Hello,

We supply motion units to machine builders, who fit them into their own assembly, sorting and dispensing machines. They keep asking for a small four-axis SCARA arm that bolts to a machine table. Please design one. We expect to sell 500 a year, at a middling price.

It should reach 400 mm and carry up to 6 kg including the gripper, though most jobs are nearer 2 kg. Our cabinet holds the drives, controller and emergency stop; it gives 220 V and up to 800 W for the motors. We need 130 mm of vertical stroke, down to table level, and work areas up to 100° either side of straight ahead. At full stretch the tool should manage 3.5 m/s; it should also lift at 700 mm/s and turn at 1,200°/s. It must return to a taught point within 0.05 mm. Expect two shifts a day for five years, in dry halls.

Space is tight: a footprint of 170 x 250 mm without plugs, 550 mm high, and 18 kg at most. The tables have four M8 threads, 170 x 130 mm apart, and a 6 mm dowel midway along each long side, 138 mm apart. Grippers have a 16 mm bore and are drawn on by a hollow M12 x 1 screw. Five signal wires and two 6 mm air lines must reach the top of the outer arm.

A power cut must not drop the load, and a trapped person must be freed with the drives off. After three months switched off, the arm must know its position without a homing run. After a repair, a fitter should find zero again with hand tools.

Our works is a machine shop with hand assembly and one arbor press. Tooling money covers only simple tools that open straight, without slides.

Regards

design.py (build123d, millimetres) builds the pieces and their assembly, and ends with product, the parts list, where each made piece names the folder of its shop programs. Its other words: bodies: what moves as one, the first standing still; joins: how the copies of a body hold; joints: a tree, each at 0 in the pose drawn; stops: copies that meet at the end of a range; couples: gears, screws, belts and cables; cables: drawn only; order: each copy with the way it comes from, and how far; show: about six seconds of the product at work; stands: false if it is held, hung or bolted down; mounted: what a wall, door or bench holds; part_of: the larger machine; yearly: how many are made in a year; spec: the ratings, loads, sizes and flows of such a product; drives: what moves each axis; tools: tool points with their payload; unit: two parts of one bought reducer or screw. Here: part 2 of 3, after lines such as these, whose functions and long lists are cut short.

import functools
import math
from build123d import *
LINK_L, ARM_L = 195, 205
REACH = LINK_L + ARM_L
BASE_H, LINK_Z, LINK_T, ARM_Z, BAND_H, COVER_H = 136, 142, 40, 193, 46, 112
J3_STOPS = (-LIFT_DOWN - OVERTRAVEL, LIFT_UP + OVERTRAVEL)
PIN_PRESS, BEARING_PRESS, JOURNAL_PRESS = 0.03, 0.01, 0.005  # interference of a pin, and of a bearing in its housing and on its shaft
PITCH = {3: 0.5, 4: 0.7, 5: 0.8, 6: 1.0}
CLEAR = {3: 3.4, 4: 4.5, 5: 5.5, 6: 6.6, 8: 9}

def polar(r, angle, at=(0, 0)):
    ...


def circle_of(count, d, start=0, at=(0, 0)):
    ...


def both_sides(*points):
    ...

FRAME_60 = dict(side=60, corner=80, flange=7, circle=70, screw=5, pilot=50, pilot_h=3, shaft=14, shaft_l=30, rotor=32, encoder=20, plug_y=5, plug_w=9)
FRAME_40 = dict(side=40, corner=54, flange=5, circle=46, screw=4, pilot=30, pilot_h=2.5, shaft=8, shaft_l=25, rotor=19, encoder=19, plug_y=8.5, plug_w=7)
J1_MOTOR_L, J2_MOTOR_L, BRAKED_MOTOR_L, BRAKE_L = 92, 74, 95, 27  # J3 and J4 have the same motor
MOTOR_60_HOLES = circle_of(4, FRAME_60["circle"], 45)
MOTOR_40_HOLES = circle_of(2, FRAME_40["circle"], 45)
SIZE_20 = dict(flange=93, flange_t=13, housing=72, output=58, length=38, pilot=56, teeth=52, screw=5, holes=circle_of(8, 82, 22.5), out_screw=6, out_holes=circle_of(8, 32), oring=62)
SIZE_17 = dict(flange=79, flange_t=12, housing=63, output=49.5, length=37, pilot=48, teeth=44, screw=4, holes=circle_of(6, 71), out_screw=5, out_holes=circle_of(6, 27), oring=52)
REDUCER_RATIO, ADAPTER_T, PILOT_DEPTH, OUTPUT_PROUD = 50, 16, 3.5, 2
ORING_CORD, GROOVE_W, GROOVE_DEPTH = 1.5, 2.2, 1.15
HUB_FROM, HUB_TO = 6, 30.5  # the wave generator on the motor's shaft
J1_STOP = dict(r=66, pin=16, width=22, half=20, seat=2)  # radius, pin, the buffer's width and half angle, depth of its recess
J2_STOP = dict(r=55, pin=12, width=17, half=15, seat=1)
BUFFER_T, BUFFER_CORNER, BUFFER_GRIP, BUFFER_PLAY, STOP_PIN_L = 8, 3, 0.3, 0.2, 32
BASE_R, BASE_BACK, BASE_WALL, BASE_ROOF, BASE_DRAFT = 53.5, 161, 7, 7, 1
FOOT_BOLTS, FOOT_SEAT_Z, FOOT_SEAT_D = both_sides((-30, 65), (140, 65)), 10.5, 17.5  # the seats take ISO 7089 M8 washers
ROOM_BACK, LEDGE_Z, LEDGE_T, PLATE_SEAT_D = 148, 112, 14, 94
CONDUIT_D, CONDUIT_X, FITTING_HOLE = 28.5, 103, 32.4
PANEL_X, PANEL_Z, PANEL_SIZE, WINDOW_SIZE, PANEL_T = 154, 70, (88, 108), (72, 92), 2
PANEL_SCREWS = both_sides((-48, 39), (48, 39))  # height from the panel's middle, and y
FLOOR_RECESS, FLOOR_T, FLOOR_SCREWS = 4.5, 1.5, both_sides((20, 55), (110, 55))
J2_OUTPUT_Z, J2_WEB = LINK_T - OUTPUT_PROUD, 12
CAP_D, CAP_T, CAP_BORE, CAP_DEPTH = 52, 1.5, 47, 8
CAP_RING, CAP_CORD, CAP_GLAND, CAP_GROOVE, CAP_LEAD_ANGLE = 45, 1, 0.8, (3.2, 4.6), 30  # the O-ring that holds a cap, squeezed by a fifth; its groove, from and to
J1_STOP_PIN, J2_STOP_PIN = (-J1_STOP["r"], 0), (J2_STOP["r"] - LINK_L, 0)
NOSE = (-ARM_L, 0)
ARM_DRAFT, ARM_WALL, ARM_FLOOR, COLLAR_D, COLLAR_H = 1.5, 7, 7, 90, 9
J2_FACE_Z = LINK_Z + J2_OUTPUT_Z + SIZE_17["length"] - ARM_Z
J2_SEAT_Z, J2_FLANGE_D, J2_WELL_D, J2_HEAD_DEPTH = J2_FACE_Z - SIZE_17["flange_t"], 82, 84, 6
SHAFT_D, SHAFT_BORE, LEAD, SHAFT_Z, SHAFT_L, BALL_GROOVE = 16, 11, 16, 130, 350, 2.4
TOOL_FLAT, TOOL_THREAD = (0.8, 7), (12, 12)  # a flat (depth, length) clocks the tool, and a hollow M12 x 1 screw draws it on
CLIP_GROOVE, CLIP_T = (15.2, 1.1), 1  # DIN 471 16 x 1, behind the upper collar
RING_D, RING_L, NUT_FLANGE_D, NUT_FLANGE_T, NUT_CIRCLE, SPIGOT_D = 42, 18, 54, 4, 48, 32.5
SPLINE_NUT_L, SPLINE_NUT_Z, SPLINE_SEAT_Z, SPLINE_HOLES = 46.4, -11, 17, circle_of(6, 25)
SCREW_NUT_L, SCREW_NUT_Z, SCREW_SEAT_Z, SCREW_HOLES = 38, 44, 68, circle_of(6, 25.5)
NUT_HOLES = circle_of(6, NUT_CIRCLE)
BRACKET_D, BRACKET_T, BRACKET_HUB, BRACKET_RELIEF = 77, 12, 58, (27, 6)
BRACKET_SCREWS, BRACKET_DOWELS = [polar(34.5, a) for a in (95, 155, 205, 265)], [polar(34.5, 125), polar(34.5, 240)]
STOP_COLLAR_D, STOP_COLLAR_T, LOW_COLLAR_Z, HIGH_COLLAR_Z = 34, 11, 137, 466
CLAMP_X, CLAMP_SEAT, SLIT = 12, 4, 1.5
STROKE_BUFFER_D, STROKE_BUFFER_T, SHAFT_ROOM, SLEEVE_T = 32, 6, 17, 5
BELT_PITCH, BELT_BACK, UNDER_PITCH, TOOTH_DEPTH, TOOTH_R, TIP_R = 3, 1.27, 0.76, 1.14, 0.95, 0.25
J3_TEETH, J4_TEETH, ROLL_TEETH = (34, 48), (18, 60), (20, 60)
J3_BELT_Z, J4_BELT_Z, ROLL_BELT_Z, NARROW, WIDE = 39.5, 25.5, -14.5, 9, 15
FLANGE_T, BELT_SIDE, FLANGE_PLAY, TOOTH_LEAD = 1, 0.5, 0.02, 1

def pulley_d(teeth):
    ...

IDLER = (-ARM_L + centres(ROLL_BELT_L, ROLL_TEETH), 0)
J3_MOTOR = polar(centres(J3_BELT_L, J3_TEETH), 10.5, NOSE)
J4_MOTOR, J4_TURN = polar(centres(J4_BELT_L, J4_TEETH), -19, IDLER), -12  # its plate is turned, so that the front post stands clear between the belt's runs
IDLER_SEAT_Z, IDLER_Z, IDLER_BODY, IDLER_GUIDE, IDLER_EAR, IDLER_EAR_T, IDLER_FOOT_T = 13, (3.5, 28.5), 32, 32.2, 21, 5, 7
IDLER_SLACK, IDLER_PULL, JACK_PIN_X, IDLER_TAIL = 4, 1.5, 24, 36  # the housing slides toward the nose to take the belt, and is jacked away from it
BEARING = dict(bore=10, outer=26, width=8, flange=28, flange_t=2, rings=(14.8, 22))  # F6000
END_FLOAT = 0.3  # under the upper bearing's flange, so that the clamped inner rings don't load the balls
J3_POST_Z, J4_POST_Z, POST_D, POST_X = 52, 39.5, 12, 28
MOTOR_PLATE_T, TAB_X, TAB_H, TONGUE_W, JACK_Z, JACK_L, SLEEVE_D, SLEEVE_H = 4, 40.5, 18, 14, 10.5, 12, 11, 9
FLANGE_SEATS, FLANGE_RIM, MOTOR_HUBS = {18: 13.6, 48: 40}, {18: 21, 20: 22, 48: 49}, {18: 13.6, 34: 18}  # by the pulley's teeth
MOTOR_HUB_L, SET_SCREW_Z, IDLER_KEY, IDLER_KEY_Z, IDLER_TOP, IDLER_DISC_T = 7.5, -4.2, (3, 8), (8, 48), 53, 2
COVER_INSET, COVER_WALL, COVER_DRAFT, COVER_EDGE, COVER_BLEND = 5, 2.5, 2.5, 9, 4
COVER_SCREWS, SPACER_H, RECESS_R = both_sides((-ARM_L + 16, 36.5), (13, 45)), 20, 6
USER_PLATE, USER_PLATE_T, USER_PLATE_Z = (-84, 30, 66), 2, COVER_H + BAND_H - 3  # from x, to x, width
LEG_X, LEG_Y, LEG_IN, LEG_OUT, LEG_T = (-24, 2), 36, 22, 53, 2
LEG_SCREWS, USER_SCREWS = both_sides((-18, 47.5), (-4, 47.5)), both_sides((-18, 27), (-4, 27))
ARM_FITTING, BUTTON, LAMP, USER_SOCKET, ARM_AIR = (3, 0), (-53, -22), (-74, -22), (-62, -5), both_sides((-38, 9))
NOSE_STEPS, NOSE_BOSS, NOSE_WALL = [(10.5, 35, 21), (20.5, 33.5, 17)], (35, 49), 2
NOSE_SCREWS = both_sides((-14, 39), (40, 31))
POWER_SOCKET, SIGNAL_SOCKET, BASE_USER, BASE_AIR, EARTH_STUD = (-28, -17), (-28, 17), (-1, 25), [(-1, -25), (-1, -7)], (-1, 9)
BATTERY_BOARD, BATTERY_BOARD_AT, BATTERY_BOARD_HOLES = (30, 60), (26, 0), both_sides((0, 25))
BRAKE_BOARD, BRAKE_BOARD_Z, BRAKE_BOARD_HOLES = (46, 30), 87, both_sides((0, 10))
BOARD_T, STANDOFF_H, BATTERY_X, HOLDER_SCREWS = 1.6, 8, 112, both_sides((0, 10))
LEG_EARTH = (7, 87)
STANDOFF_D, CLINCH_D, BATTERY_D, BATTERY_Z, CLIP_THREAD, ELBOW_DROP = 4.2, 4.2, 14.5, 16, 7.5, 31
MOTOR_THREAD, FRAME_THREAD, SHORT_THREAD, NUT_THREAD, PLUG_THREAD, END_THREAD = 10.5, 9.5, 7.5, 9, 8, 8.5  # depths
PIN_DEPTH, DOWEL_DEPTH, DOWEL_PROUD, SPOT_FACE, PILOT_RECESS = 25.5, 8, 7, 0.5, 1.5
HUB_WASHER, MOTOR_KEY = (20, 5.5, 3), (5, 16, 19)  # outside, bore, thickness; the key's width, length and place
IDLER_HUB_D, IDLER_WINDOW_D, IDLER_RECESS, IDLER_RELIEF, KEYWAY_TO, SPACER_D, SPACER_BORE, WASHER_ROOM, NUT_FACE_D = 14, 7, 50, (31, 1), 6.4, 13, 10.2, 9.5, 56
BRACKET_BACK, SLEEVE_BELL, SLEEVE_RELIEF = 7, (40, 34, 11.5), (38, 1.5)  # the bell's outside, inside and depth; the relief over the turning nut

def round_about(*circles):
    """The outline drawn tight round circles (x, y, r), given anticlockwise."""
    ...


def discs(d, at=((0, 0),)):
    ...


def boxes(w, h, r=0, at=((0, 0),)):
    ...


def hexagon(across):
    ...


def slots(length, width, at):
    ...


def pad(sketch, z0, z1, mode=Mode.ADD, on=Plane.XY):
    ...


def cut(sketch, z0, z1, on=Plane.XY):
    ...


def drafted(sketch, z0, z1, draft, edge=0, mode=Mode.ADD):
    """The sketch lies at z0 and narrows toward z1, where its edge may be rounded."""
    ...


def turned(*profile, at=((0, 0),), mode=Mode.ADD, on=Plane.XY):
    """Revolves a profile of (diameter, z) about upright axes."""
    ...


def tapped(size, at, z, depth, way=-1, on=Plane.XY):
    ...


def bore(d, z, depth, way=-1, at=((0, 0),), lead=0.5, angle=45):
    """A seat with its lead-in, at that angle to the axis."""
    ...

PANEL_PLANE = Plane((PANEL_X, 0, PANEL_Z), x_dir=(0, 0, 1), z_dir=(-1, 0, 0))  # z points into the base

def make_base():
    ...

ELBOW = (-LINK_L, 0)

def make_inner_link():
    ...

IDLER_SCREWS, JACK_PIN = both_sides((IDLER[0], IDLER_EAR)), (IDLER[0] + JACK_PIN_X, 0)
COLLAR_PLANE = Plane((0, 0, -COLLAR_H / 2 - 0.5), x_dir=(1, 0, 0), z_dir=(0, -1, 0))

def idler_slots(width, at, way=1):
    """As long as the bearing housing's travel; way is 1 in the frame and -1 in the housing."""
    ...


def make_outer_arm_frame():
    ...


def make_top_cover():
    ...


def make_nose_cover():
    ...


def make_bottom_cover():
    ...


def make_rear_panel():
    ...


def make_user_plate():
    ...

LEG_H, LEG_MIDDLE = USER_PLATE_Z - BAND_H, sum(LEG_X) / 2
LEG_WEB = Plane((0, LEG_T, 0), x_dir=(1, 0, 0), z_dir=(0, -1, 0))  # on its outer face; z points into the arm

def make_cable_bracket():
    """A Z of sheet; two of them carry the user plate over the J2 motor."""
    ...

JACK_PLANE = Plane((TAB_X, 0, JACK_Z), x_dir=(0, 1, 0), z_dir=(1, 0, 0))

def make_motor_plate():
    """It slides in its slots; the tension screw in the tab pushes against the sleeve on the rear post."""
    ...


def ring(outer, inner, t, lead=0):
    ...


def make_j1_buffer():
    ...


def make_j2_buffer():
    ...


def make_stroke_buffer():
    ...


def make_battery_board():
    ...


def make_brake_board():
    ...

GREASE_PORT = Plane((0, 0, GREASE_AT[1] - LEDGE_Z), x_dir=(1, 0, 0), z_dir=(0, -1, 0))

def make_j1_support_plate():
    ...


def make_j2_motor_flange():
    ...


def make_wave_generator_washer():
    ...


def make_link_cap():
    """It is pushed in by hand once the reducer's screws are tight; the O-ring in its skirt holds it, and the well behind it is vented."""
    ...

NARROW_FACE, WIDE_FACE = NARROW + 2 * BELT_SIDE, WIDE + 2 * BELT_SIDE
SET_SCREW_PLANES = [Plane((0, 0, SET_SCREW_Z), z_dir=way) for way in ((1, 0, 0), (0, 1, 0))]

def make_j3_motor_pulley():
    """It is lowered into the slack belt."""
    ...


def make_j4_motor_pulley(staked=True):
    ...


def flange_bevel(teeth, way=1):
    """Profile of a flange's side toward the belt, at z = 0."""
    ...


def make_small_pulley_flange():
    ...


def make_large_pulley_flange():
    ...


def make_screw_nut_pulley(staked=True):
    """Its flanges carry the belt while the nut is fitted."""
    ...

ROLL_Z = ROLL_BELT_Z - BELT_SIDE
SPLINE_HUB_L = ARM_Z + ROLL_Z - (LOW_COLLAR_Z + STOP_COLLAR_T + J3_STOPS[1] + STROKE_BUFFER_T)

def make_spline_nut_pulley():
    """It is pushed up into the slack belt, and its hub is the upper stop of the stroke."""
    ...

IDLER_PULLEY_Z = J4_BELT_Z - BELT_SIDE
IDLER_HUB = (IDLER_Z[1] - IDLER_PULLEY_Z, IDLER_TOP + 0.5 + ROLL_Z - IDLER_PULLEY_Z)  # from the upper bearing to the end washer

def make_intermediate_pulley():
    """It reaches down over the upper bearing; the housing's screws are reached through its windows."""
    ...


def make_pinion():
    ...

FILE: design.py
PINION_FLANGE_L = IDLER_Z[0] - ROLL_Z - WIDE_FACE


def make_pinion_flange():
    """Its boss bears on the lower bearing's inner ring."""
    teeth, hole = ROLL_TEETH[0], BEARING["bore"] + 0.1
    with BuildPart() as part:
        turned((hole + 0.6, 0), *flange_bevel(teeth), (FLANGE_RIM[teeth], FLANGE_T), (IDLER_HUB_D, FLANGE_T), (IDLER_HUB_D, PINION_FLANGE_L), (hole, PINION_FLANGE_L), (hole, 0.3))
    return part.part


def keyway(shaft, width, length, z):
    """On the +x side, for a DIN 6885 key."""
    cut(slots(length, width, [(0, 0)]), shaft / 2 - 0.6 * width, shaft, Plane((0, 0, z), x_dir=(0, 0, 1), z_dir=(1, 0, 0)))


JOURNAL_D = BEARING["bore"] + JOURNAL_PRESS  # ground to k5


def make_intermediate_shaft():
    """Its head is the pinion's lower flange; the screw in its end clamps pinion, bearings and pulley against it."""
    teeth = ROLL_TEETH[0]
    with BuildPart() as part:
        turned((0, -IDLER_DISC_T), (FLANGE_RIM[teeth], -IDLER_DISC_T), *flange_bevel(teeth, -1)[::-1], (JOURNAL_D, 0), (JOURNAL_D, IDLER_TOP - 0.5), (JOURNAL_D - 1, IDLER_TOP), (0, IDLER_TOP))
        for z in IDLER_KEY_Z:
            keyway(BEARING["bore"], *IDLER_KEY, z)
        tapped(4, [(0, 0)], IDLER_TOP, END_THREAD)
    return part.part


SPACER_L = IDLER_Z[1] - IDLER_Z[0] - 2 * BEARING["width"]


def make_bearing_spacer():
    return ring(SPACER_D, SPACER_BORE, SPACER_L)


HOUSING_BORE = BEARING["outer"] - BEARING_PRESS
HOUSING_Z = (IDLER_Z[0] + BEARING["flange_t"] - IDLER_SEAT_Z, IDLER_Z[1] - BEARING["flange_t"] - END_FLOAT - IDLER_SEAT_Z)
HOUSING_EARS = both_sides((0, IDLER_EAR))
TAIL_PLANE = Plane((0, 0, IDLER_FOOT_T / 2), x_dir=(0, 1, 0), z_dir=(1, 0, 0))


def housing_plan():
    return round_about((0, -IDLER_EAR, 8), (IDLER_TAIL - 3, -3, 3), (IDLER_TAIL - 3, 3, 3), (0, IDLER_EAR, 8), (0, 0, 17))


def make_bearing_housing():
    """The frame's slot guides it; the screw in its tail pushes against a pin in the frame, and tensions the last J4 belt."""
    low, high = HOUSING_Z
    with BuildPart() as part:
        pad(housing_plan(), 0, IDLER_FOOT_T)
        pad(discs(IDLER_BODY), low, high)
        bore(HOUSING_BORE, high, high - low, lead=0.3)
        bore(HOUSING_BORE, low, 1, 1, lead=0.3)
        cut(idler_slots(CLEAR[4], [*HOUSING_EARS, (JACK_PIN_X, 0)], -1), 0, IDLER_FOOT_T)
        cut(idler_slots(WASHER_ROOM, HOUSING_EARS, -1), IDLER_EAR_T, IDLER_FOOT_T)
        cut(discs(3), JACK_PIN_X, IDLER_TAIL, TAIL_PLANE)
    return part.part


def make_tension_sleeve():
    return ring(SLEEVE_D, CLEAR[4], SLEEVE_H)


# ---- Round the shaft
BRACKET_H = SCREW_SEAT_Z - BAND_H


def bracket_plan():
    """Cut back at the rear, where the cover's spacers stand."""
    with BuildSketch() as sketch:
        Circle(BRACKET_D / 2)
        add(boxes(60, 100, at=[(BRACKET_BACK + 30, 0)]), mode=Mode.SUBTRACT)
        Circle(BRACKET_HUB / 2)
        fillet([v for v in sketch.vertices() if abs(v.X - BRACKET_BACK) < 0.01], 4.5)
    return sketch.sketch


def bracket_relief():
    return slots(60 + 2 * BRACKET_RELIEF[0], 2 * BRACKET_RELIEF[0], [(30, 0)]) + boxes(60, 100, at=[(BRACKET_BACK + 29, 0)])


def make_screw_nut_bracket():
    with BuildPart() as part:
        pad(bracket_plan(), 0, BRACKET_T)
        pad(discs(BRACKET_HUB), 0, BRACKET_H)
        cut(bracket_relief(), 0, BRACKET_RELIEF[1])
        bore(RING_D, BRACKET_H, BRACKET_H)
        tapped(3, NUT_HOLES, BRACKET_H, NUT_THREAD)
        cut(discs(CLEAR[4], BRACKET_SCREWS), 0, BRACKET_T)
        cut(discs(4.02, BRACKET_DOWELS), 0, BRACKET_T)
    return part.part


SLEEVE_Z = SCREW_SEAT_Z + NUT_FLANGE_T
SLEEVE_L = HIGH_COLLAR_Z + J3_STOPS[0] - STROKE_BUFFER_T - ARM_Z - SLEEVE_Z


def make_stop_sleeve():
    """It stands on the nut's outer ring, clear of the turning nut, and is the lower stop of the stroke."""
    outer, inner, deep = SLEEVE_BELL
    with BuildPart() as part:
        turned((inner, 0), (NUT_FLANGE_D, 0), (NUT_FLANGE_D, SLEEVE_T), (outer, SLEEVE_T), (outer, deep + 2), (STROKE_BUFFER_D, deep + 6), (STROKE_BUFFER_D, SLEEVE_L), (SHAFT_ROOM, SLEEVE_L), (SHAFT_ROOM, deep), (inner, deep))
        cut(discs(SLEEVE_RELIEF[0]), 0, SLEEVE_RELIEF[1])
        cut(discs(CLEAR[3], NUT_HOLES), 0, SLEEVE_T)
    return part.part


CLAMP_PLANE = Plane((CLAMP_X, 0, STOP_COLLAR_T / 2), x_dir=(1, 0, 0), z_dir=(0, 1, 0))


def clamp_notch():
    return slots(13.5, 7.5, [(3, 0)])


def make_stop_collar():
    with BuildPart() as part:
        add(ring(STOP_COLLAR_D, SHAFT_D, STOP_COLLAR_T, 0.5))
        cut(boxes(STOP_COLLAR_D, SLIT, at=[(STOP_COLLAR_D / 2, 0)]), 0, STOP_COLLAR_T)
        cut(clamp_notch(), CLAMP_SEAT, STOP_COLLAR_D, CLAMP_PLANE)
        cut(discs(CLEAR[4]), 0, CLAMP_SEAT, CLAMP_PLANE)
        cut(discs(4), -STOP_COLLAR_D, 0, CLAMP_PLANE)
    return part.part


# ---- Bought: servomotors, with the flange's face at z = 0 and the plugs toward +x
def motor_plan(frame, relieved=True):
    with BuildSketch() as sketch:
        Rectangle(frame["side"], frame["side"])
        Circle(frame["corner"] / 2, mode=Mode.INTERSECT)
        if relieved:
            r = frame["screw"] + 0.3
            add(boxes(20, 20, r, circle_of(4, frame["circle"] + 2 * math.sqrt(2) * (10 - r), 45)), mode=Mode.SUBTRACT)
    return sketch.sketch


def stator_length(frame, length, brake=0):
    return length - frame["encoder"] - brake


def plug(frame, side, z):
    pad(boxes(12, frame["plug_w"], 1.5, [(frame["side"] / 2 + 2, frame["plug_y"] * side)]), z + 2, z + 16)


def motor_stator(frame, length, brake=0):
    end = -stator_length(frame, length, brake)
    with BuildPart() as part:
        pad(motor_plan(frame, False), -frame["flange"], 0)
        pad(motor_plan(frame), end, -frame["flange"])
        pad(discs(frame["pilot"] - 0.03), 0, frame["pilot_h"])
        plug(frame, 1, end)
        cut(discs(CLEAR[frame["screw"]], MOTOR_60_HOLES if frame is FRAME_60 else MOTOR_40_HOLES), -frame["flange"], 0)
        cut(discs(frame["rotor"] + 1), end + 6, -10)
        cut(discs(frame["shaft"] + 3.05), -10, frame["pilot_h"])
        cut(discs(8.05), end, end + 6)
    return part.part


def motor_rotor(frame, length, brake=0):
    end, shaft, tip = -stator_length(frame, length, brake), frame["shaft"], frame["shaft_l"]
    shoulder = HUB_FROM if frame is FRAME_60 else frame["pilot_h"]
    with BuildPart() as part:
        turned((0, 8 - length), (8, 8 - length), (8, end + 6.1), (frame["rotor"], end + 6.1), (frame["rotor"], -10.1), (shaft + 3, -10.1), (shaft + 3, shoulder), (shaft - 0.01, shoulder), (shaft - 0.01, tip - 0.5), (shaft - 1, tip), (0, tip))
        if frame is FRAME_60:
            keyway(shaft, *MOTOR_KEY)
            tapped(5, [(0, 0)], tip, 11)
        else:
            cut(boxes(2, shaft, at=[(shaft / 2 + 0.5, 0)]), tip - 16, tip)
    return part.part


def motor_encoder(frame):
    """z = 0 where it sits on the motor."""
    with BuildPart() as part:
        drafted(discs(frame["side"] - 3), 0, -frame["encoder"], 1, 3)
        plug(frame, -1, 1 - frame["encoder"])
        cut(discs(8.2), 7.5 - frame["encoder"], 0)
    return part.part


def motor_brake():
    with BuildPart() as part:
        pad(motor_plan(FRAME_40), -BRAKE_L, 0)
        cut(discs(8.2), -BRAKE_L, 0)
    return part.part


# ---- Bought: strain wave units; the teeth aren't drawn, and the oval wave generator is drawn round
def race(d, z, play=0):
    """The track of the crossed rollers, as a ridge on the inner ring."""
    return [(d + play, z - 3), (d + play + 6, z), (d + play, z + 3)]


def circular_spline(size):
    with BuildPart() as part:
        turned((size["teeth"], -3), (size["pilot"] - 0.03, -3), (size["pilot"] - 0.03, 0), (size["flange"], 0), (size["flange"], size["flange_t"] - 5), (size["teeth"], size["flange_t"] - 5))
        cut(discs(CLEAR[size["screw"]], size["holes"]), 0, size["flange_t"])
    return part.part


def bearing_outer_ring(size, grease_z=None):
    start, end, inside, outside = size["flange_t"] - 5, size["length"] - OUTPUT_PROUD, size["output"] + 0.03, size["housing"] - 0.03
    with BuildPart() as part:
        turned((inside, start), (size["flange"], start), (size["flange"], size["flange_t"]), (outside, size["flange_t"]), (outside, end - 0.5), (outside - 1, end), (inside, end), *race(inside, end - 5)[::-1])
        if grease_z:
            cut(discs(2.5, [(0, grease_z)]), -outside, 0, Plane.XZ)
        cut(discs(CLEAR[size["screw"]], size["holes"]), 0, size["flange_t"])
    return part.part


def bearing_inner_ring(size):
    start, end, d = size["length"] - 11, size["length"], size["output"] - 0.03
    with BuildPart() as part:
        turned((0, start), (d, start), *race(d, end - OUTPUT_PROUD - 5), (d, end), (0, end))
        cut(discs(size["out_screw"], size["out_holes"]), end - 10, end)
    return part.part


def flexspline(size):
    d, end = size["teeth"] - 0.4, size["length"] - 11
    with BuildPart() as part:
        turned((d - 1.6, 0.5), (d, 0.5), (d, end - 1), (32, end - 1), (32, end), (12, end), (12, end - 2.5), (32, end - 2.5), (34, end - 1.8), (d - 1.6, end - 1.8))
    return part.part


def wave_generator(size):
    d, start, end = size["teeth"] - 2.2, HUB_FROM - ADAPTER_T, HUB_TO - ADAPTER_T
    with BuildPart() as part:
        turned((FRAME_60["shaft"], start), (24, start), (24, 1), (d, 1), (d, 9), (24, 9), (24, end), (FRAME_60["shaft"], end))
        cut(boxes(9.3, MOTOR_KEY[0], at=[(4.65, 0)]), start, end)
    return part.part


# ---- Bought: ball screw spline
SPLINE_TRACKS = [polar(SHAFT_D / 2 + 0.4, a) for a in (70, 110, 250, 290)]


CLIP_Z = HIGH_COLLAR_Z + STOP_COLLAR_T - SHAFT_Z


def make_ball_screw_spline_shaft():
    """Its maker finishes both ends to order. The helix runs out at the top, and the spline's tracks at both ends."""
    turns = math.ceil((SHAFT_L - 20 + BALL_GROOVE) / LEAD)
    path = Helix(LEAD, LEAD, SHAFT_D / 2 + 0.2, lefthand=True)
    groove = sweep(Plane.XZ * discs(BALL_GROOVE, [(SHAFT_D / 2 + 0.2, 0)]), path, is_frenet=True)
    with BuildPart() as part:
        add(ring(SHAFT_D - 0.01, SHAFT_BORE, SHAFT_L, 0.5))
        cut(discs(TOOL_THREAD[0]), 0, TOOL_THREAD[1])
        cut(boxes(2 * TOOL_FLAT[0], SHAFT_D, at=[(-SHAFT_D / 2, 0)]), 0, TOOL_FLAT[1])
        cut(discs(SHAFT_D + 1) - discs(CLIP_GROOVE[0]), CLIP_Z, CLIP_Z + CLIP_GROOVE[1])
        for k in range(turns):
            add(Pos(0, 0, 20 + k * LEAD) * Rot(0, 0, 30) * groove, mode=Mode.SUBTRACT, clean=False)
        cut(discs(BALL_GROOVE, SPLINE_TRACKS), 0, SHAFT_L)
    return part.part


def make_retaining_ring():
    with BuildPart() as part:
        pad(discs(18.6, [(-0.5, 0)]) + boxes(4, 8, 1, [(9.3, 0)]), 0, CLIP_T)
        cut(discs(CLIP_GROOVE[0]) + boxes(12, 1, at=[(6, 0)]), 0, CLIP_T)
        cut(discs(1.7, both_sides((9.6, 2.2))), 0, CLIP_T)
    return part.part


def ball_rows(d):
    """Two rows of balls, back to back."""
    return [(d + step, z + rise) for z in (5, RING_L - 5) for step, rise in ((0, -1.5), (3, 0), (0, 1.5))]


def make_nut_outer_ring():
    """z = 0 at its plain end."""
    seat = RING_L - NUT_FLANGE_T
    with BuildPart() as part:
        turned((35.06, 0), (RING_D - 1, 0), (RING_D - 0.03, 0.5), (RING_D - 0.03, seat), (NUT_FLANGE_D, seat), (NUT_FLANGE_D, RING_L), (35.06, RING_L), *ball_rows(35.06)[::-1])
        cut(discs(CLEAR[3], NUT_HOLES), seat, RING_L)
    return part.part


def rotary_nut(length, ring_z, holes, tracks=()):
    """z = 0 at the pulley's end."""
    spigot = SPIGOT_D - 0.03
    with BuildPart() as part:
        turned((0, 0), (spigot, 0), (spigot, ring_z), (35, ring_z), *[(d, ring_z + z) for d, z in ball_rows(35)], (35, ring_z + RING_L), (spigot, ring_z + RING_L), (spigot, length), (0, length))
        cut(discs(SHAFT_D + 0.04), 0, length)
        if tracks:
            pad(discs(BALL_GROOVE - 0.06, tracks), 0, length)
        cut(discs(3, holes), 0, 7)
    return part.part


# ---- Bought: belts, bearings, screws and fittings
def belt(a, b, teeth, width):
    """The teeth are drawn on the free runs."""
    inner = [(*at, pulley_d(n) / 2 + 0.02) for at, n in zip((a, b), teeth)]
    with BuildPart() as part:
        pad(round_about(*[(x, y, r + BELT_BACK) for x, y, r in inner]) - round_about(*inner), 0, width)
        for run in round_about(*inner).edges().filter_by(GeomType.LINE):
            inward = Vector(0, 0, 1).cross(run.tangent_at(0.5))
            inward *= math.copysign(TOOTH_DEPTH - TOOTH_R, inward.dot(Vector(*a) - run.center()))
            spots = [run.position_at(s / run.length) + inward for s in range(11, int(run.length) - 10, BELT_PITCH)]
            pad(discs(2 * TOOTH_R, spots), 0, width)
    return part.part


def bearing_race(play=0):
    d, w = BEARING["rings"][0] + play, BEARING["width"]
    return [(d, w / 2 - 1), (d + 2, w / 2), (d, w / 2 + 1)]


def make_bearing_outer():
    """The flange is at z = 0; the shields go with this ring."""
    w, shield, lip = BEARING["width"], BEARING["rings"][1], BEARING["rings"][0] + 0.06
    with BuildPart() as part:
        turned((shield, 0), (BEARING["flange"], 0), (BEARING["flange"], BEARING["flange_t"]), (BEARING["outer"], BEARING["flange_t"]), (BEARING["outer"], w), (shield, w), (shield, w - 0.3), (lip, w - 0.3), *bearing_race(0.06)[::-1], (lip, 0.3), (shield, 0.3))
    return part.part


def make_bearing_inner():
    w, d = BEARING["width"], BEARING["rings"][0]
    with BuildPart() as part:
        turned((BEARING["bore"], 0), (d, 0), *bearing_race(), (d, w), (BEARING["bore"], w))
    return part.part


def shank(d, length):
    return [(0, -length), (0.78 * d, -length), (d, min(0.12 * d, 0.6) - length), (d, 0)]


@functools.cache
def cap_screw(d, length):
    head, key = {3: (5.5, 2.5), 4: (7, 3), 5: (8.5, 4), 6: (10, 5), 8: (13, 6)}[d]
    with BuildPart() as part:
        turned(*shank(d, length), (head, 0), (head, 0.9 * d), (0.9 * head, d), (0, d))
        cut(hexagon(key), 0.45 * d, d)
    return part.part


@functools.cache
def button_screw(d, length):
    head, high, key = {3: (5.7, 1.65, 2), 4: (7.6, 2.2, 2.5)}[d]
    with BuildPart() as part:
        turned(*shank(d, length), (head, 0), (head, 0.15 * high), (0.9 * head, 0.4 * high), (0.45 * head, high), (0, high))
        cut(hexagon(key), 0.4 * high, high)
    return part.part


def hex_bolt(d, length):
    across, high = {3: (5.5, 2)}[d]
    with BuildPart() as part:
        turned(*shank(d, length), (0, 0))
        pad(hexagon(across), 0, high)
    return part.part


@functools.cache
def set_screw(d, length):
    with BuildPart() as part:
        turned(*shank(d, length), (0, 0))
        cut(hexagon(d / 2), -0.39 * min(length, 5), 0)
    return part.part


def dowel(d, length):
    with BuildPart() as part:
        pad(discs(d), 0, length)
        chamfer(part.edges().filter_by(GeomType.CIRCLE), d / 10)
    return part.part


def key(width, length):
    with BuildPart() as part:
        pad(slots(length - 0.1, width - 0.01, [(0, 0)]), 0, width)
    return part.part


def oring(d, cord=ORING_CORD):
    with BuildPart() as part:
        Torus((d + cord) / 2, cord / 2)
    return part.part


def nut(d, across, t):
    with BuildPart() as part:
        pad(hexagon(across), 0, t)
        cut(discs(d), 0, t)
    return part.part


def make_clinch_nut():
    with BuildPart() as part:
        turned((3, -0.9), (CLINCH_D, -0.9), (CLINCH_D, 0), (6.3, 0), (6.3, 1.5), (3, 1.5))
    return part.part


def make_cover_spacer():
    with BuildPart() as part:
        pad(hexagon(7), 0, SPACER_H)
        turned(*shank(4, 8), (0, 0))
        cut(discs(4), SPACER_H - 9, SPACER_H)
    return part.part


def make_earth_stud():
    with BuildPart() as part:
        pad(discs(4), 0, 10)
    return part.part


def make_ring_terminal():
    with BuildPart() as part:
        pad(round_about((0, 0, 4), (8, 0, 2)), 0, 0.8)
        pad(boxes(7, 4, at=[(10, 0)]), 0, 4)
        cut(discs(4.3), 0, 0.8)
    return part.part


def make_conduit_fitting():
    with BuildPart() as part:
        pad(hexagon(35), 0, 6)
        turned((0, -13), (32, -13), (32, 0), (34, 6), (34, 21), (36, 22), (36, 28), (35, 29), (0, 29))
        pad(boxes(41, 12, 2), 9, 29)  # the two catches that hold the conduit
        cut(discs(CONDUIT_D + 0.5), 8, 29)
        cut(discs(24.5), -13, 8)  # the insert that grips the cables here isn't drawn
    return part.part


def panel_part(*profile, flats=None):
    """Its flange lies on the panel at z = 0, and its thread points to -z."""
    with BuildPart() as part:
        turned(*profile)
        if flats:
            pad(hexagon(flats) - discs(11), 0, 2)
    return part.part


def make_round_socket():
    return panel_part((0, -20), (22, -20), (22, -11), (25, -11), (25, 0), (30, 0), (30, 3), (23, 3), (23, 12), (20, 12), (20, 3), (0, 3))


def make_user_socket():
    return panel_part((0, -14), (9, -14), (9, -9), (12, -9), (12, 0), (12, 4), (9, 4), (9, -2), (0, -2), flats=14)


def make_air_bulkhead():
    return panel_part((6.1, -24), (10, -24), (10, -9), (12, -9), (12, 2), (9, 2), (9, 3.5), (11, 3.5), (11, 4.5), (6.1, 4.5), (6.1, -8), (4, -8), (4, -14), (6.1, -14), flats=14)


def make_air_elbow():
    port = Plane((0, 0, -ELBOW_DROP), z_dir=(1, 0, 0))
    with BuildPart() as part:
        turned((0, -ELBOW_DROP - 5.5), (10, -ELBOW_DROP - 5.5), (10, -24.5), (6.1, -24.5), (6.1, -14), (0, -14))
        pad(discs(9.6), 0, 11, on=port)
        cut(discs(4), -ELBOW_DROP, 0)
        cut(discs(4), -1, 11, port)
        cut(discs(6.1), 4, 11, port)
    return part.part


def make_brake_button():
    return panel_part((0, -18), (9, -18), (9, -9), (12, -9), (12, 0), (14, 0), (14, 2), (8, 2.5), (8, 7.5), (7, 8.5), (0, 8.5))


def make_lamp():
    return panel_part((0, -16), (9, -16), (9, -9), (12, -9), (12, 0), (14, 0), (14, 1.5), (8, 2), (7, 4), (3, 5.5), (0, 5.5))


def make_battery():
    with BuildPart() as part:
        pad(discs(BATTERY_D), -25, 25)
    return part.part


def make_battery_clip():
    across = Plane((0, 0, BATTERY_Z), x_dir=(1, 0, 0), z_dir=(0, -1, 0))
    with BuildPart() as part:
        pad(boxes(12, 30, 1), 0, BATTERY_Z - 5)
        pad(discs(BATTERY_D + 2.4), -12, 12, on=across)
        cut(discs(BATTERY_D), -20, 20, across)
        cut(boxes(30, 40), BATTERY_Z + 3, 30)
        cut(discs(3, HOLDER_SCREWS), 0, CLIP_THREAD)
    return part.part


FLIP = Rot(180, 0, 0)
LINK = Pos(0, 0, LINK_Z)
ARM = Pos(-LINK_L, 0, ARM_Z)
QUILL = ARM * Pos(*NOSE)
J1_DRIVE = Pos(0, 0, LEDGE_Z)
J2_DRIVE = ARM * Pos(0, 0, J2_FACE_Z + ADAPTER_T) * FLIP
J1_GEAR, J2_GEAR = J1_DRIVE * Pos(0, 0, ADAPTER_T), J2_DRIVE * Pos(0, 0, ADAPTER_T)
J3_PLATE, J4_PLATE = ARM * Pos(*J3_MOTOR, J3_POST_Z), ARM * Pos(*J4_MOTOR, J4_POST_Z) * Rot(0, 0, J4_TURN)
J3_DRIVE, J4_DRIVE = [plate * Pos(0, 0, MOTOR_PLATE_T) * FLIP for plate in (J3_PLATE, J4_PLATE)]
J3_PULLEY, J4_PULLEY = ARM * Pos(*J3_MOTOR, J3_BELT_Z - BELT_SIDE - TOOTH_LEAD), ARM * Pos(*J4_MOTOR, IDLER_PULLEY_Z) * Rot(0, 0, J4_TURN)
SCREW_PULLEY = QUILL * Pos(0, 0, J3_BELT_Z - BELT_SIDE)
J1_BUFFER, J2_BUFFER = LINK * Pos(*J1_STOP_PIN, J1_STOP["seat"]) * Rot(0, 180, 0), LINK * Pos(*J2_STOP_PIN, LINK_T - J2_STOP["seat"])
CAPS = [LINK * Pos(0, 0, LINK_T) * FLIP, LINK * Pos(*ELBOW)]
LAYSHAFT = ARM * Pos(*IDLER)
PINION, HOUSING = LAYSHAFT * Pos(0, 0, ROLL_Z), LAYSHAFT * Pos(0, 0, IDLER_SEAT_Z)
JACKS = [plate * JACK_PLANE.location * Pos(0, 0, POST_X + SLEEVE_D / 2 - TAB_X) for plate in (J3_PLATE, J4_PLATE)] + [HOUSING * TAIL_PLANE.location * Pos(0, 0, JACK_PIN_X + 2)]  # where the tips bear
BEARINGS = [LAYSHAFT * Pos(0, 0, IDLER_Z[0]), LAYSHAFT * Pos(0, 0, IDLER_Z[1]) * FLIP]
COLLARS = [Pos(-REACH, 0, z) * Rot(0, 0, -80) for z in (LOW_COLLAR_Z, HIGH_COLLAR_Z)]
PANEL = PANEL_PLANE.location * Pos(0, 0, -PANEL_T)
TOP = ARM * Pos(0, 0, USER_PLATE_Z + USER_PLATE_T)
LEGS = [ARM * Pos(LEG_MIDDLE, 0, BAND_H) * Rot(0, 0, turn) * Pos(0, LEG_Y, 0) for turn in (180, 0)]
BOARDS = [PANEL * Pos(*BATTERY_BOARD_AT), LEGS[0] * LEG_WEB.location * Pos(0, BRAKE_BOARD_Z)]
EARTHS = [PANEL * Pos(*EARTH_STUD), LEGS[1] * LEG_WEB.location * Pos(*LEG_EARTH, 0) * Rot(0, 0, -45)]
FITTINGS = [Pos(CONDUIT_X, 0, BASE_H), TOP * Pos(*ARM_FITTING) * Rot(0, 0, 90)]
RING_SEAT, SMALL_STATOR_L = RING_L - NUT_FLANGE_T, stator_length(FRAME_40, BRAKED_MOTOR_L, BRAKE_L)


def on(place, points, z=0, turn=Location()):
    return [place * Pos(x, y, z) * turn for x, y in points]


def key_place(shaft, width, z):
    return Plane((shaft / 2 - 0.6 * width, 0, z), x_dir=(0, 0, 1), z_dir=(1, 0, 0)).location


def flange_places(place, face):
    return [place * FLIP, place * Pos(0, 0, face)]

if __name__ == "__main__":
    cap, motor_plate, leg, collar, fitting, outer_ring = make_link_cap(), make_motor_plate(), make_cable_bracket(), make_stop_collar(), make_conduit_fitting(), make_nut_outer_ring()
    stroke_buffer, hub_washer, small_flange, large_flange = make_stroke_buffer(), make_wave_generator_washer(), make_small_pulley_flange(), make_large_pulley_flange()
    washer, panel_nut, standoff, round_socket, user_socket = ring(9, 4.3, 0.8), nut(12, 14, 3), ring(STANDOFF_D, 3, STANDOFF_H), make_round_socket(), make_user_socket()
    large_encoder, small_encoder = motor_encoder(FRAME_60), motor_encoder(FRAME_40)
    small_stator, small_rotor, brake = motor_stator(FRAME_40, BRAKED_MOTOR_L, BRAKE_L), motor_rotor(FRAME_40, BRAKED_MOTOR_L, BRAKE_L), motor_brake()
    assembly = Compound(children=[
        Pos(0, 0, 0) * make_base(),  # Base-1
        *[p * cap_screw(8, FOOT_SEAT_Z) for p in on(Pos(), FOOT_BOLTS, FOOT_SEAT_Z)],  # Foot bolt
        Pos(0, 0, FLOOR_RECESS - FLOOR_T) * make_bottom_cover(),  # Bottom cover-1
        *[p * button_screw(4, 8) for p in on(Pos(), FLOOR_SCREWS, FLOOR_RECESS - FLOOR_T, FLIP) + on(PANEL, PANEL_SCREWS, 0, FLIP) + on(ARM, COVER_SCREWS, BAND_H + SPACER_H + COVER_WALL)],  # Cover screw, nylon patch
        Pos(BATTERY_X, 0, FLOOR_RECESS) * make_battery_clip(),  # Battery clip-1
        Pos(BATTERY_X, 0, FLOOR_RECESS + BATTERY_Z) * Rot(90, 0, 0) * make_battery(),  # Encoder battery-1
        PANEL * make_rear_panel(),  # Rear panel-1
        PANEL * Pos(*POWER_SOCKET) * FLIP * round_socket,  # Power socket-1
        PANEL * Pos(*SIGNAL_SOCKET) * FLIP * round_socket,  # Signal socket-1
        *[p * nut(25, 29, 4) for p in on(PANEL, [POWER_SOCKET, SIGNAL_SOCKET], PANEL_T)],  # Socket nut
        *[p * user_socket for p in on(PANEL, [BASE_USER], 0, FLIP) + on(TOP, [USER_SOCKET])],  # User socket
        *[p * make_air_bulkhead() for p in on(PANEL, BASE_AIR, 0, FLIP) + on(TOP, ARM_AIR)],  # Air bulkhead
        *[p * make_air_elbow() for p in on(TOP, ARM_AIR)],  # Air elbow
        *[p * panel_nut for p in on(PANEL, [BASE_USER, *BASE_AIR], PANEL_T) + on(TOP, [USER_SOCKET, *ARM_AIR, BUTTON, LAMP], -USER_PLATE_T, FLIP)],  # Panel nut
        *[p * standoff for p in on(BOARDS[0], BATTERY_BOARD_HOLES) + on(BOARDS[1], BRAKE_BOARD_HOLES)],  # Standoff
        BOARDS[0] * Pos(0, 0, STANDOFF_H) * make_battery_board(),  # Battery board-1
        BOARDS[1] * Pos(0, 0, STANDOFF_H) * make_brake_board(),  # Brake board-1
        *[p * button_screw(3, 6) for p in on(BOARDS[0], BATTERY_BOARD_HOLES, STANDOFF_H + BOARD_T) + on(BOARDS[1], BRAKE_BOARD_HOLES, STANDOFF_H + BOARD_T) + on(TOP, USER_SCREWS)],  # Small screw, thread lock
        *[p * make_earth_stud() for p in EARTHS],  # Earth stud
        *[p * Pos(0, 0, PANEL_T) * turn * make_ring_terminal() for p, turn in zip(EARTHS, (Rot(0, 0, 215), Rot(0, 0, 0)))],  # Earth terminal
        *[p * Pos(0, 0, PANEL_T + 0.8) * ring(8, 4.3, 0.5) for p in EARTHS],  # Earth washer
        *[p * Pos(0, 0, PANEL_T + 1.3) * nut(4, 7, 3.2) for p in EARTHS],  # Earth nut
        *[p * fitting for p in FITTINGS],  # Conduit fitting
        *[p * Pos(0, 0, -t) * turn * FLIP * nut(32, 37, 5) for p, t, turn in zip(FITTINGS, (BASE_ROOF, USER_PLATE_T), (Rot(0, 0, 90), Rot(0, 0, 90)))],  # Fitting nut
        J1_DRIVE * motor_stator(FRAME_60, J1_MOTOR_L),  # J1 motor stator-1
        J1_DRIVE * motor_rotor(FRAME_60, J1_MOTOR_L),  # J1 motor rotor-1
        J1_DRIVE * Pos(0, 0, -stator_length(FRAME_60, J1_MOTOR_L)) * large_encoder,  # J1 encoder-1
        J1_DRIVE * make_j1_support_plate(),  # J1 support plate-1
        *[p * set_screw(4, 6) for p in (J1_DRIVE * GREASE_PORT.location * Pos(0, 0, PLATE_SEAT_D / 2 - 0.5), ARM * COLLAR_PLANE.location * Pos(0, 0, COLLAR_D / 2 - 0.5))],  # Grease plug, thread sealant
        J1_GEAR * Pos(0, 0, ORING_CORD / 2 - GROOVE_DEPTH) * oring(SIZE_20["oring"]),  # J1 O-ring-1
        J1_GEAR * circular_spline(SIZE_20),  # J1 circular spline-1
        J1_GEAR * bearing_outer_ring(SIZE_20),  # J1 crossed roller outer ring-1
        J1_GEAR * bearing_inner_ring(SIZE_20),  # J1 crossed roller inner ring-1
        J1_GEAR * flexspline(SIZE_20),  # J1 flexspline-1
        J1_GEAR * wave_generator(SIZE_20),  # J1 wave generator-1
        *[p * cap_screw(5, 40) for p in on(J1_GEAR, SIZE_20["holes"], SIZE_20["flange_t"])],  # J1 reducer screw, thread lock
        *[p * cap_screw(5, 16) for drive in (J1_DRIVE, J2_DRIVE) for p in on(drive, MOTOR_60_HOLES, -FRAME_60["flange"], FLIP)],  # Motor screw, thread lock
        *[p * Pos(0, 0, GROOVE_DEPTH - ORING_CORD / 2) * oring(FRAME_60["pilot"]) for p in (J1_DRIVE, J2_DRIVE)],  # Motor O-ring
        *[p * key_place(FRAME_60["shaft"], MOTOR_KEY[0], MOTOR_KEY[2]) * key(*MOTOR_KEY[:2]) for p in (J1_DRIVE, J2_DRIVE)],  # Motor key
        *[p * Pos(0, 0, HUB_TO) * hub_washer for p in (J1_DRIVE, J2_DRIVE)],  # Wave generator washer
        *[p * Pos(0, 0, HUB_TO + HUB_WASHER[2]) * cap_screw(5, 12) for p in (J1_DRIVE, J2_DRIVE)],  # Wave generator screw, thread lock
        LINK * make_inner_link(),  # Inner link-1
        *[p * cap_screw(6, 16) for p in on(LINK, SIZE_20["out_holes"], LINK_T - CAP_DEPTH)],  # J1 output screw, thread lock
        *[p * cap_screw(5, 20) for p in on(LINK * Pos(*ELBOW), SIZE_17["out_holes"], J2_OUTPUT_Z - J2_WEB, FLIP)],  # J2 output screw, thread lock
        *[p * cap for p in CAPS],  # Link cap
        *[p * Pos(0, 0, sum(CAP_GROOVE) / 2) * oring(CAP_BORE - CAP_GLAND - CAP_CORD, CAP_CORD) for p in CAPS],  # Cap O-ring
        J1_BUFFER * Pos(0, 0, BUFFER_T - STOP_PIN_L) * dowel(J1_STOP["pin"], STOP_PIN_L),  # J1 stop pin-1
        J2_BUFFER * Pos(0, 0, BUFFER_T - STOP_PIN_L) * dowel(J2_STOP["pin"], STOP_PIN_L),  # J2 stop pin-1
        J1_BUFFER * make_j1_buffer(),  # J1 buffer-1
        J2_BUFFER * make_j2_buffer(),  # J2 buffer-1
        ARM * make_outer_arm_frame(),  # Outer arm frame-1
        J2_DRIVE * motor_stator(FRAME_60, J2_MOTOR_L),  # J2 motor stator-1
        J2_DRIVE * motor_rotor(FRAME_60, J2_MOTOR_L),  # J2 motor rotor-1
        J2_DRIVE * Pos(0, 0, -stator_length(FRAME_60, J2_MOTOR_L)) * large_encoder,  # J2 encoder-1
        J2_DRIVE * make_j2_motor_flange(),  # J2 motor flange-1
        J2_GEAR * Pos(0, 0, ORING_CORD / 2 - GROOVE_DEPTH) * oring(SIZE_17["oring"]),  # J2 O-ring-1
        J2_GEAR * circular_spline(SIZE_17),  # J2 circular spline-1
        J2_GEAR * bearing_outer_ring(SIZE_17, J2_FACE_Z - COLLAR_PLANE.origin.Z),  # J2 crossed roller outer ring-1
        J2_GEAR * bearing_inner_ring(SIZE_17),  # J2 crossed roller inner ring-1
        J2_GEAR * flexspline(SIZE_17),  # J2 flexspline-1
        J2_GEAR * wave_generator(SIZE_17),  # J2 wave generator-1
        *[p * cap_screw(4, 30) for p in on(J2_DRIVE, SIZE_17["holes"], J2_HEAD_DEPTH, FLIP)],  # J2 reducer screw, thread lock
        Pos(-REACH, 0, SHAFT_Z) * make_ball_screw_spline_shaft(),  # Ball screw spline shaft-1
        Pos(-REACH, 0, SHAFT_Z + CLIP_Z) * make_retaining_ring(),  # Retaining ring-1
        *[p * collar for p in COLLARS],  # Stop collar
        *[p * CLAMP_PLANE.location * Pos(0, 0, CLAMP_SEAT) * cap_screw(4, 12) for p in COLLARS],  # Collar screw, thread lock
        QUILL * Pos(0, 0, SPLINE_NUT_Z) * rotary_nut(SPLINE_NUT_L, SPLINE_SEAT_Z - RING_SEAT - SPLINE_NUT_Z, SPLINE_HOLES, SPLINE_TRACKS),  # Spline nut-1
        QUILL * Pos(0, 0, SPLINE_SEAT_Z - RING_SEAT) * outer_ring,  # Spline nut bearing ring-1
        QUILL * Pos(0, 0, ROLL_Z) * make_spline_nut_pulley(),  # Spline nut pulley-1
        *[p * cap_screw(3, 10) for p in on(QUILL, NUT_HOLES, SPLINE_SEAT_Z + NUT_FLANGE_T) + on(QUILL, SPLINE_HOLES, SPLINE_NUT_Z - 5, FLIP)],  # Spline nut screw, thread lock
        QUILL * Pos(0, 0, SCREW_NUT_Z) * rotary_nut(SCREW_NUT_L, SCREW_SEAT_Z - RING_SEAT - SCREW_NUT_Z, SCREW_HOLES),  # Ball screw nut-1
        QUILL * Pos(0, 0, SCREW_SEAT_Z - RING_SEAT) * outer_ring,  # Screw nut bearing ring-1
        SCREW_PULLEY * make_screw_nut_pulley(),  # Screw nut pulley-1
        *[p * cap_screw(3, 8) for p in on(QUILL, SCREW_HOLES, SCREW_NUT_Z - 3, FLIP)],  # Pulley screw, thread lock
        QUILL * Pos(0, 0, BAND_H) * make_screw_nut_bracket(),  # Screw nut bracket-1
        *[p * dowel(4, 14) for p in on(QUILL, BRACKET_DOWELS, BAND_H - DOWEL_PROUD)],  # Bracket dowel
        ARM * Pos(*JACK_PIN, IDLER_SEAT_Z - DOWEL_PROUD) * dowel(4, 14),  # Jack pin-1
        *[p * cap_screw(4, 20) for p in on(QUILL, BRACKET_SCREWS, BAND_H + BRACKET_T) + [plate * Pos(POST_X, 0, MOTOR_PLATE_T + SLEEVE_H) for plate in (J3_PLATE, J4_PLATE)]],  # Long screw, thread lock
        QUILL * Pos(0, 0, SLEEVE_Z) * make_stop_sleeve(),  # Stop sleeve-1
        *[p * cap_screw(3, 16) for p in on(QUILL, NUT_HOLES, SLEEVE_Z + SLEEVE_T)],  # Sleeve screw, thread lock
        *[QUILL * Pos(0, 0, z) * stroke_buffer for z in (ROLL_Z - SPLINE_HUB_L - STROKE_BUFFER_T, SLEEVE_Z + SLEEVE_L)],  # Stroke buffer
        HOUSING * make_bearing_housing(),  # Bearing housing-1
        *[p * make_bearing_outer() for p in BEARINGS],  # Bearing outer ring
        *[p * make_bearing_inner() for p in BEARINGS],  # Bearing inner ring
        BEARINGS[0] * Pos(0, 0, BEARING["width"]) * make_bearing_spacer(),  # Bearing spacer-1
        PINION * make_intermediate_shaft(),  # Intermediate shaft-1
        *[PINION * key_place(BEARING["bore"], IDLER_KEY[0], z) * key(*IDLER_KEY) for z in IDLER_KEY_Z],  # Pulley key
        PINION * make_pinion(),  # Pinion-1
        PINION * Pos(0, 0, WIDE_FACE) * make_pinion_flange(),  # Pinion flange-1
        LAYSHAFT * Pos(0, 0, IDLER_PULLEY_Z) * make_intermediate_pulley(),  # Intermediate pulley-1
        LAYSHAFT * Pos(0, 0, IDLER_PULLEY_Z + IDLER_HUB[1]) * ring(12, 4.3, 1),  # Shaft end washer-1
        LAYSHAFT * Pos(0, 0, IDLER_PULLEY_Z + IDLER_HUB[1] + 1) * button_screw(4, 8),  # Shaft end screw, thread lock-1
        *[p * washer for p in on(ARM, IDLER_SCREWS, IDLER_SEAT_Z + IDLER_EAR_T) + [plate * Pos(-POST_X, 0, MOTOR_PLATE_T) for plate in (J3_PLATE, J4_PLATE)]],  # Washer
        *[p * cap_screw(4, 12) for p in on(ARM, IDLER_SCREWS, IDLER_SEAT_Z + IDLER_EAR_T + 0.8) + [plate * Pos(-POST_X, 0, MOTOR_PLATE_T + 0.8) for plate in (J3_PLATE, J4_PLATE)]],  # Slot screw, thread lock
        *[p * motor_plate for p in (J3_PLATE, J4_PLATE)],  # Motor plate
        *[p * Pos(POST_X, 0, MOTOR_PLATE_T) * make_tension_sleeve() for p in (J3_PLATE, J4_PLATE)],  # Tension sleeve
        *[p * Pos(0, 0, JACK_L) * hex_bolt(3, JACK_L) for p in JACKS],  # Tension screw, thread lock
        *[p * cap_screw(4, 10) for drive in (J3_DRIVE, J4_DRIVE) for p in on(drive, MOTOR_40_HOLES, -FRAME_40["flange"], FLIP)] + [p * cap_screw(4, 10) for p in on(ARM, LEG_SCREWS, BAND_H + LEG_T)],  # Short screw, thread lock
        J3_DRIVE * small_stator,  # J3 motor stator-1
        J3_DRIVE * small_rotor,  # J3 motor rotor-1
        J3_DRIVE * Pos(0, 0, -SMALL_STATOR_L) * brake,  # J3 brake-1
        J3_DRIVE * Pos(0, 0, -SMALL_STATOR_L - BRAKE_L) * small_encoder,  # J3 encoder-1
        J3_PULLEY * make_j3_motor_pulley(),  # J3 motor pulley-1
        J4_DRIVE * small_stator,  # J4 motor stator-1
        J4_DRIVE * small_rotor,  # J4 motor rotor-1
        J4_DRIVE * Pos(0, 0, -SMALL_STATOR_L) * brake,  # J4 brake-1
        J4_DRIVE * Pos(0, 0, -SMALL_STATOR_L - BRAKE_L) * small_encoder,  # J4 encoder-1
        J4_PULLEY * make_j4_motor_pulley(),  # J4 motor pulley-1
        *[p * large_flange for p in flange_places(SCREW_PULLEY, NARROW_FACE)],  # Large pulley flange
        *[p * small_flange for p in flange_places(J4_PULLEY, NARROW_FACE)],  # Small pulley flange
        *[p * plane.location * Pos(0, 0, FRAME_40["shaft"] / 2 - flat + 4) * set_screw(3, 4) for p in (J3_PULLEY, J4_PULLEY) for plane, flat in zip(SET_SCREW_PLANES, (0.5, 0))],  # Set screw, thread lock
        ARM * Pos(0, 0, J3_BELT_Z) * belt(J3_MOTOR, NOSE, J3_TEETH, NARROW),  # J3 belt-1
        ARM * Pos(0, 0, J4_BELT_Z) * belt(J4_MOTOR, IDLER, J4_TEETH, NARROW),  # J4 first belt-1
        ARM * Pos(0, 0, ROLL_BELT_Z) * belt(IDLER, NOSE, ROLL_TEETH, WIDE),  # J4 second belt-1
        *[p * leg for p in LEGS],  # Cable bracket
        *[p * make_clinch_nut() for p in on(ARM, USER_SCREWS, USER_PLATE_Z - LEG_T, FLIP)],  # Clinch nut
        ARM * Pos(0, 0, USER_PLATE_Z) * make_user_plate(),  # User plate-1
        TOP * Pos(*BUTTON) * make_brake_button(),  # Brake release button-1
        TOP * Pos(*LAMP) * make_lamp(),  # Lamp-1
        *[p * make_cover_spacer() for p in on(ARM, COVER_SCREWS, BAND_H)],  # Cover spacer
        ARM * Pos(0, 0, BAND_H) * make_top_cover(),  # Top cover-1
        QUILL * make_nose_cover(),  # Nose cover-1
        *[p * button_screw(3, 8) for p in on(QUILL, NOSE_SCREWS, -NOSE_WALL, FLIP) + on(Pos(BATTERY_X, 0), HOLDER_SCREWS, FLOOR_RECESS - FLOOR_T, FLIP)],  # Button screw, nylon patch
    ])


# ---- The product
ORANGE, ORANGE_PAINT = "#f07c12 plastic", "#f07c12 paint"
CAST, BAR, SHEET = "aluminium A356", "aluminium 6061-T6", "steel DC01"
LOCKED, PATCHED = ", thread lock", ", nylon patch"  # liquid lock would crack the plastics
COVER_SCREW, BUTTON_SCREW, GREASE_PLUG = "Cover screw" + PATCHED, "Button screw" + PATCHED, "Grease plug, thread sealant"
MOTORS = {
    "J1": "AC servo motor 400 W 1.27 N m 220 V, 60 flange, with shaft seal and 17-bit multi-turn absolute encoder",
    "J2": "AC servo motor 200 W 0.64 N m 220 V, 60 flange, with shaft seal and 17-bit multi-turn absolute encoder",
    # without a brake of its own, J4 would let the loaded shaft wind down through the braked screw nut
    **dict.fromkeys(("J3", "J4"), "AC servo motor 100 W 0.32 N m 220 V, 40 flange, with 17-bit multi-turn absolute encoder and 24 V brake 0.32 N m"),
}
BALL_SCREW = "ball screw spline unit 16 x 16, hollow shaft, with rotary screw nut"  # this nut never leaves the shaft
BALL_SPLINE = "rotary ball spline nut 16 with ball retainer, in its flanged double-row bearing"  # matched to the shaft; the retainer keeps its balls while the shaft is out
IDLER_BEARING = "flanged ball bearing F6000-2Z 10 x 26 x 8"


def made(name, material, finish, **more):
    return {name: {"folder": name.lower().replace(" ", "_"), "material": material, "finish": finish, **more}}


def bought(name, what, finish=None, grams=None, **more):
    return {name: {"bought": what, **({"finish": finish} if finish else {}), **({"grams": grams} if grams else {}), **more}}


def screw(name, size):
    return bought(name, size, "blackened steel")


def toothed_belt(name, length, width, grams):
    return bought(name, f"toothed belt GT3, {BELT_PITCH} mm pitch, {length} long, {width} wide", "black rubber", grams, material="rubber")


def stop_pin(name, stop, grams):
    return bought(name, f"hardened dowel pin ISO 8734 A {stop['pin']} x {STOP_PIN_L}", "steel", grams)


def threads(male, d, z0, z1, at=((0, 0),), pitch=None):
    return [{"male": male, "d": d, "pitch": pitch or PITCH[d], "from": [x, y, z0], "to": [x, y, z1]} for x, y in at]


def servo(axis, stator, rotor, encoder, **shaft_end):
    return {**bought(f"{axis} motor stator", MOTORS[axis], "black paint", stator), **bought(f"{axis} motor rotor", MOTORS[axis], "steel", rotor, **shaft_end), **bought(f"{axis} encoder", MOTORS[axis], "dark grey plastic", encoder)}


def reducer(axis, number, size, grams):
    what = f"strain wave reducer unit size {number}, ratio {REDUCER_RATIO}, with crossed roller bearing"
    holes = threads(False, size["out_screw"], size["length"], size["length"] - 10, size["out_holes"])
    return {
        **bought(f"{axis} circular spline", what, "blackened steel", grams[0]),
        **bought(f"{axis} crossed roller outer ring", what, "blackened steel", grams[1]),
        **bought(f"{axis} crossed roller inner ring", what, "steel", grams[2], threads=holes),
        **bought(f"{axis} flexspline", what, "steel", grams[3]),
        **bought(f"{axis} wave generator", what, "steel", grams[4]),
        **bought(f"{axis} O-ring", f"ORING {size['oring']}x{ORING_CORD}", material="rubber NBR"),
    }


def copies(name, *numbers):
    return [f"{name}-{n}" for n in numbers or [1]]


def run_of(name, first, last):
    return copies(name, *range(first, last + 1))


def ones(*names):
    return [f"{name}-1" for name in names]


def spot(place, x=0, y=0, z=0):
    return [round(v, 2) for v in (place * Pos(x, y, z)).position]


def put(names, way=None, travel=60):
    return {"put": [names] if isinstance(names, str) else names, **({"from": list(way), "travel": travel} if way else {})}


def group(name, steps, way, travel):
    return [{"group": name, "steps": steps}, put("@" + name, way, travel)]


def hinge(name, parent, child, place, span=None):
    return {"name": name, "type": "hinge", "on": parent, "moves": child, "at": spot(place), "axis": [0, 0, 1], **({"range": [-span, span]} if span else {})}


UP, DOWN, FRONT, BACK, NEAR, FAR = (0, 0, 1), (0, 0, -1), (-1, 0, 0), (1, 0, 0), (0, -1, 0), (0, 1, 0)


def servo_parts(axis):
    return ones(f"{axis} motor stator", f"{axis} motor rotor", f"{axis} encoder")


def gear_parts(axis):
    return ones(f"{axis} circular spline", f"{axis} crossed roller outer ring", f"{axis} crossed roller inner ring", f"{axis} flexspline")


def rotor_parts(axis, n):
    return [f"{axis} motor rotor-1", f"Motor key-{n}", f"{axis} wave generator-1", f"Wave generator washer-{n}", f"Wave generator screw{LOCKED}-{n}"]


def hub_steps(axis, n, way):
    """Wave generator, washer and screw go on the motor's shaft."""
    return [put(name, way) for name in rotor_parts(axis, n)[2:]]


def cap_steps(n, way):
    """The O-ring is stretched into the cap's groove, and both are pushed home."""
    return group(f"J{n} cap", [put(f"Link cap-{n}"), put(f"Cap O-ring-{n}", [-v for v in way], 10)], way, 60)


def looped(belt_name):
    return {"put": [belt_name], "in_place": "wound"}  # an endless belt, laid loosely round its flanged pulley before the plain one is there


def flanged(name, flange):
    return [put(f"{name}-1"), put(f"{flange}-1", DOWN), put(f"{flange}-2", UP)]


def belt_motor_steps(axis, n, turn, pulley, *with_it):
    """The plate is set down at the slack end of its slots, and jacked back."""
    back, far = (*polar(1, turn), 0), (*polar(1, turn + 90), 0)
    unit = [put(f"Motor plate-{n}"), put([*servo_parts(axis), f"{axis} brake-1"], UP), put(run_of("Short screw" + LOCKED, 2 * n - 1, 2 * n), UP, 120),
            *pulley, put(f"Set screw{LOCKED}-{2 * n - 1}", back, 30), put(f"Set screw{LOCKED}-{2 * n}", far, 30), *with_it]
    sleeve = {"put": [f"Tension sleeve-{n}"], "path": [[round(20 * v, 2) for v in far], [0, 0, 140]]}
    return [*group(f"{axis} drive", unit, UP, 160), put(f"Washer-{n + 2}", UP, 140), put(f"Slot screw{LOCKED}-{n + 2}", UP, 140), sleeve, put(f"Long screw{LOCKED}-{n + 4}", UP, 140), put(f"Tension screw{LOCKED}-{n}", back, 15)]


def earth_steps(n, inward):
    return [put(f"Earth stud-{n}", [-v for v in inward], 20), put(f"Earth terminal-{n}", inward, 15), put(f"Earth washer-{n}", inward, 15), put(f"Earth nut-{n}", inward, 15)]


# The cables. In the conduit each has its own place in the bundle: across, and toward the outside of the arch.
CONDUIT = [("base", CONDUIT_X, BASE_H + 9, 90), ("base", CONDUIT_X, BASE_H + 34, 90), ("base", 102, 275, 96), ("base", 66, 370, 124),
           ("link", -24, 442, 153), ("link", -100, 462, 181), ("link", -161, 434, 228),
           ("arm", ARM_FITTING[0] - LINK_L, spot(TOP)[2] + 30, 268), ("arm", ARM_FITTING[0] - LINK_L, spot(TOP)[2] + 9, 270)]  # body, x, z and heading
BUNDLE = dict(zip(("air 1", "J4 encoder", "J4 power", "J2 encoder", "J2 power", "J3 power", "J3 encoder", "air 2", "user"), [polar(8.4, a) for a in (126, 167, 206, 245, 284, 324, 3, 44, 85)]), brake=(-1.8, 0), earth=(2, 0))
# Service loops in the base: the rear panel comes 80 mm out with every lead on it, for wiring and for a new battery
LOOP_R, LOOP_ANGLE = 26, 15  # the bundle's S-bend, and its rise between the two arcs
COIL_R, COIL_AT, COIL_Y, COIL_PITCH = 18, (92, 51), 28, 10  # one turn in each of J1's cables; its centre as x and z


def service_loop():
    """The bundle runs forward from the rear panel, doubles back and rises into the fitting."""
    upper = (CONDUIT_X - LOOP_R, BASE_H - 14)
    lower = polar(2 * LOOP_R, LOOP_ANGLE - 90, upper)
    return [*[("base", *polar(LOOP_R, heading + 90, lower), heading) for heading in (180, 90, LOOP_ANGLE)], ("base", *polar(LOOP_R, 0, upper), 90)]


def service_coil(side):
    """It stands beside the bundle, on the near (-1) or far side (1)."""
    points = []
    for k, way in enumerate((FRONT, UP, BACK, DOWN, FRONT)):
        x, z = polar(COIL_R, 270 - 90 * k, COIL_AT)
        points.append(via("base", Pos(), x, side * (COIL_Y - k * COIL_PITCH / 4), z, way))
    return points
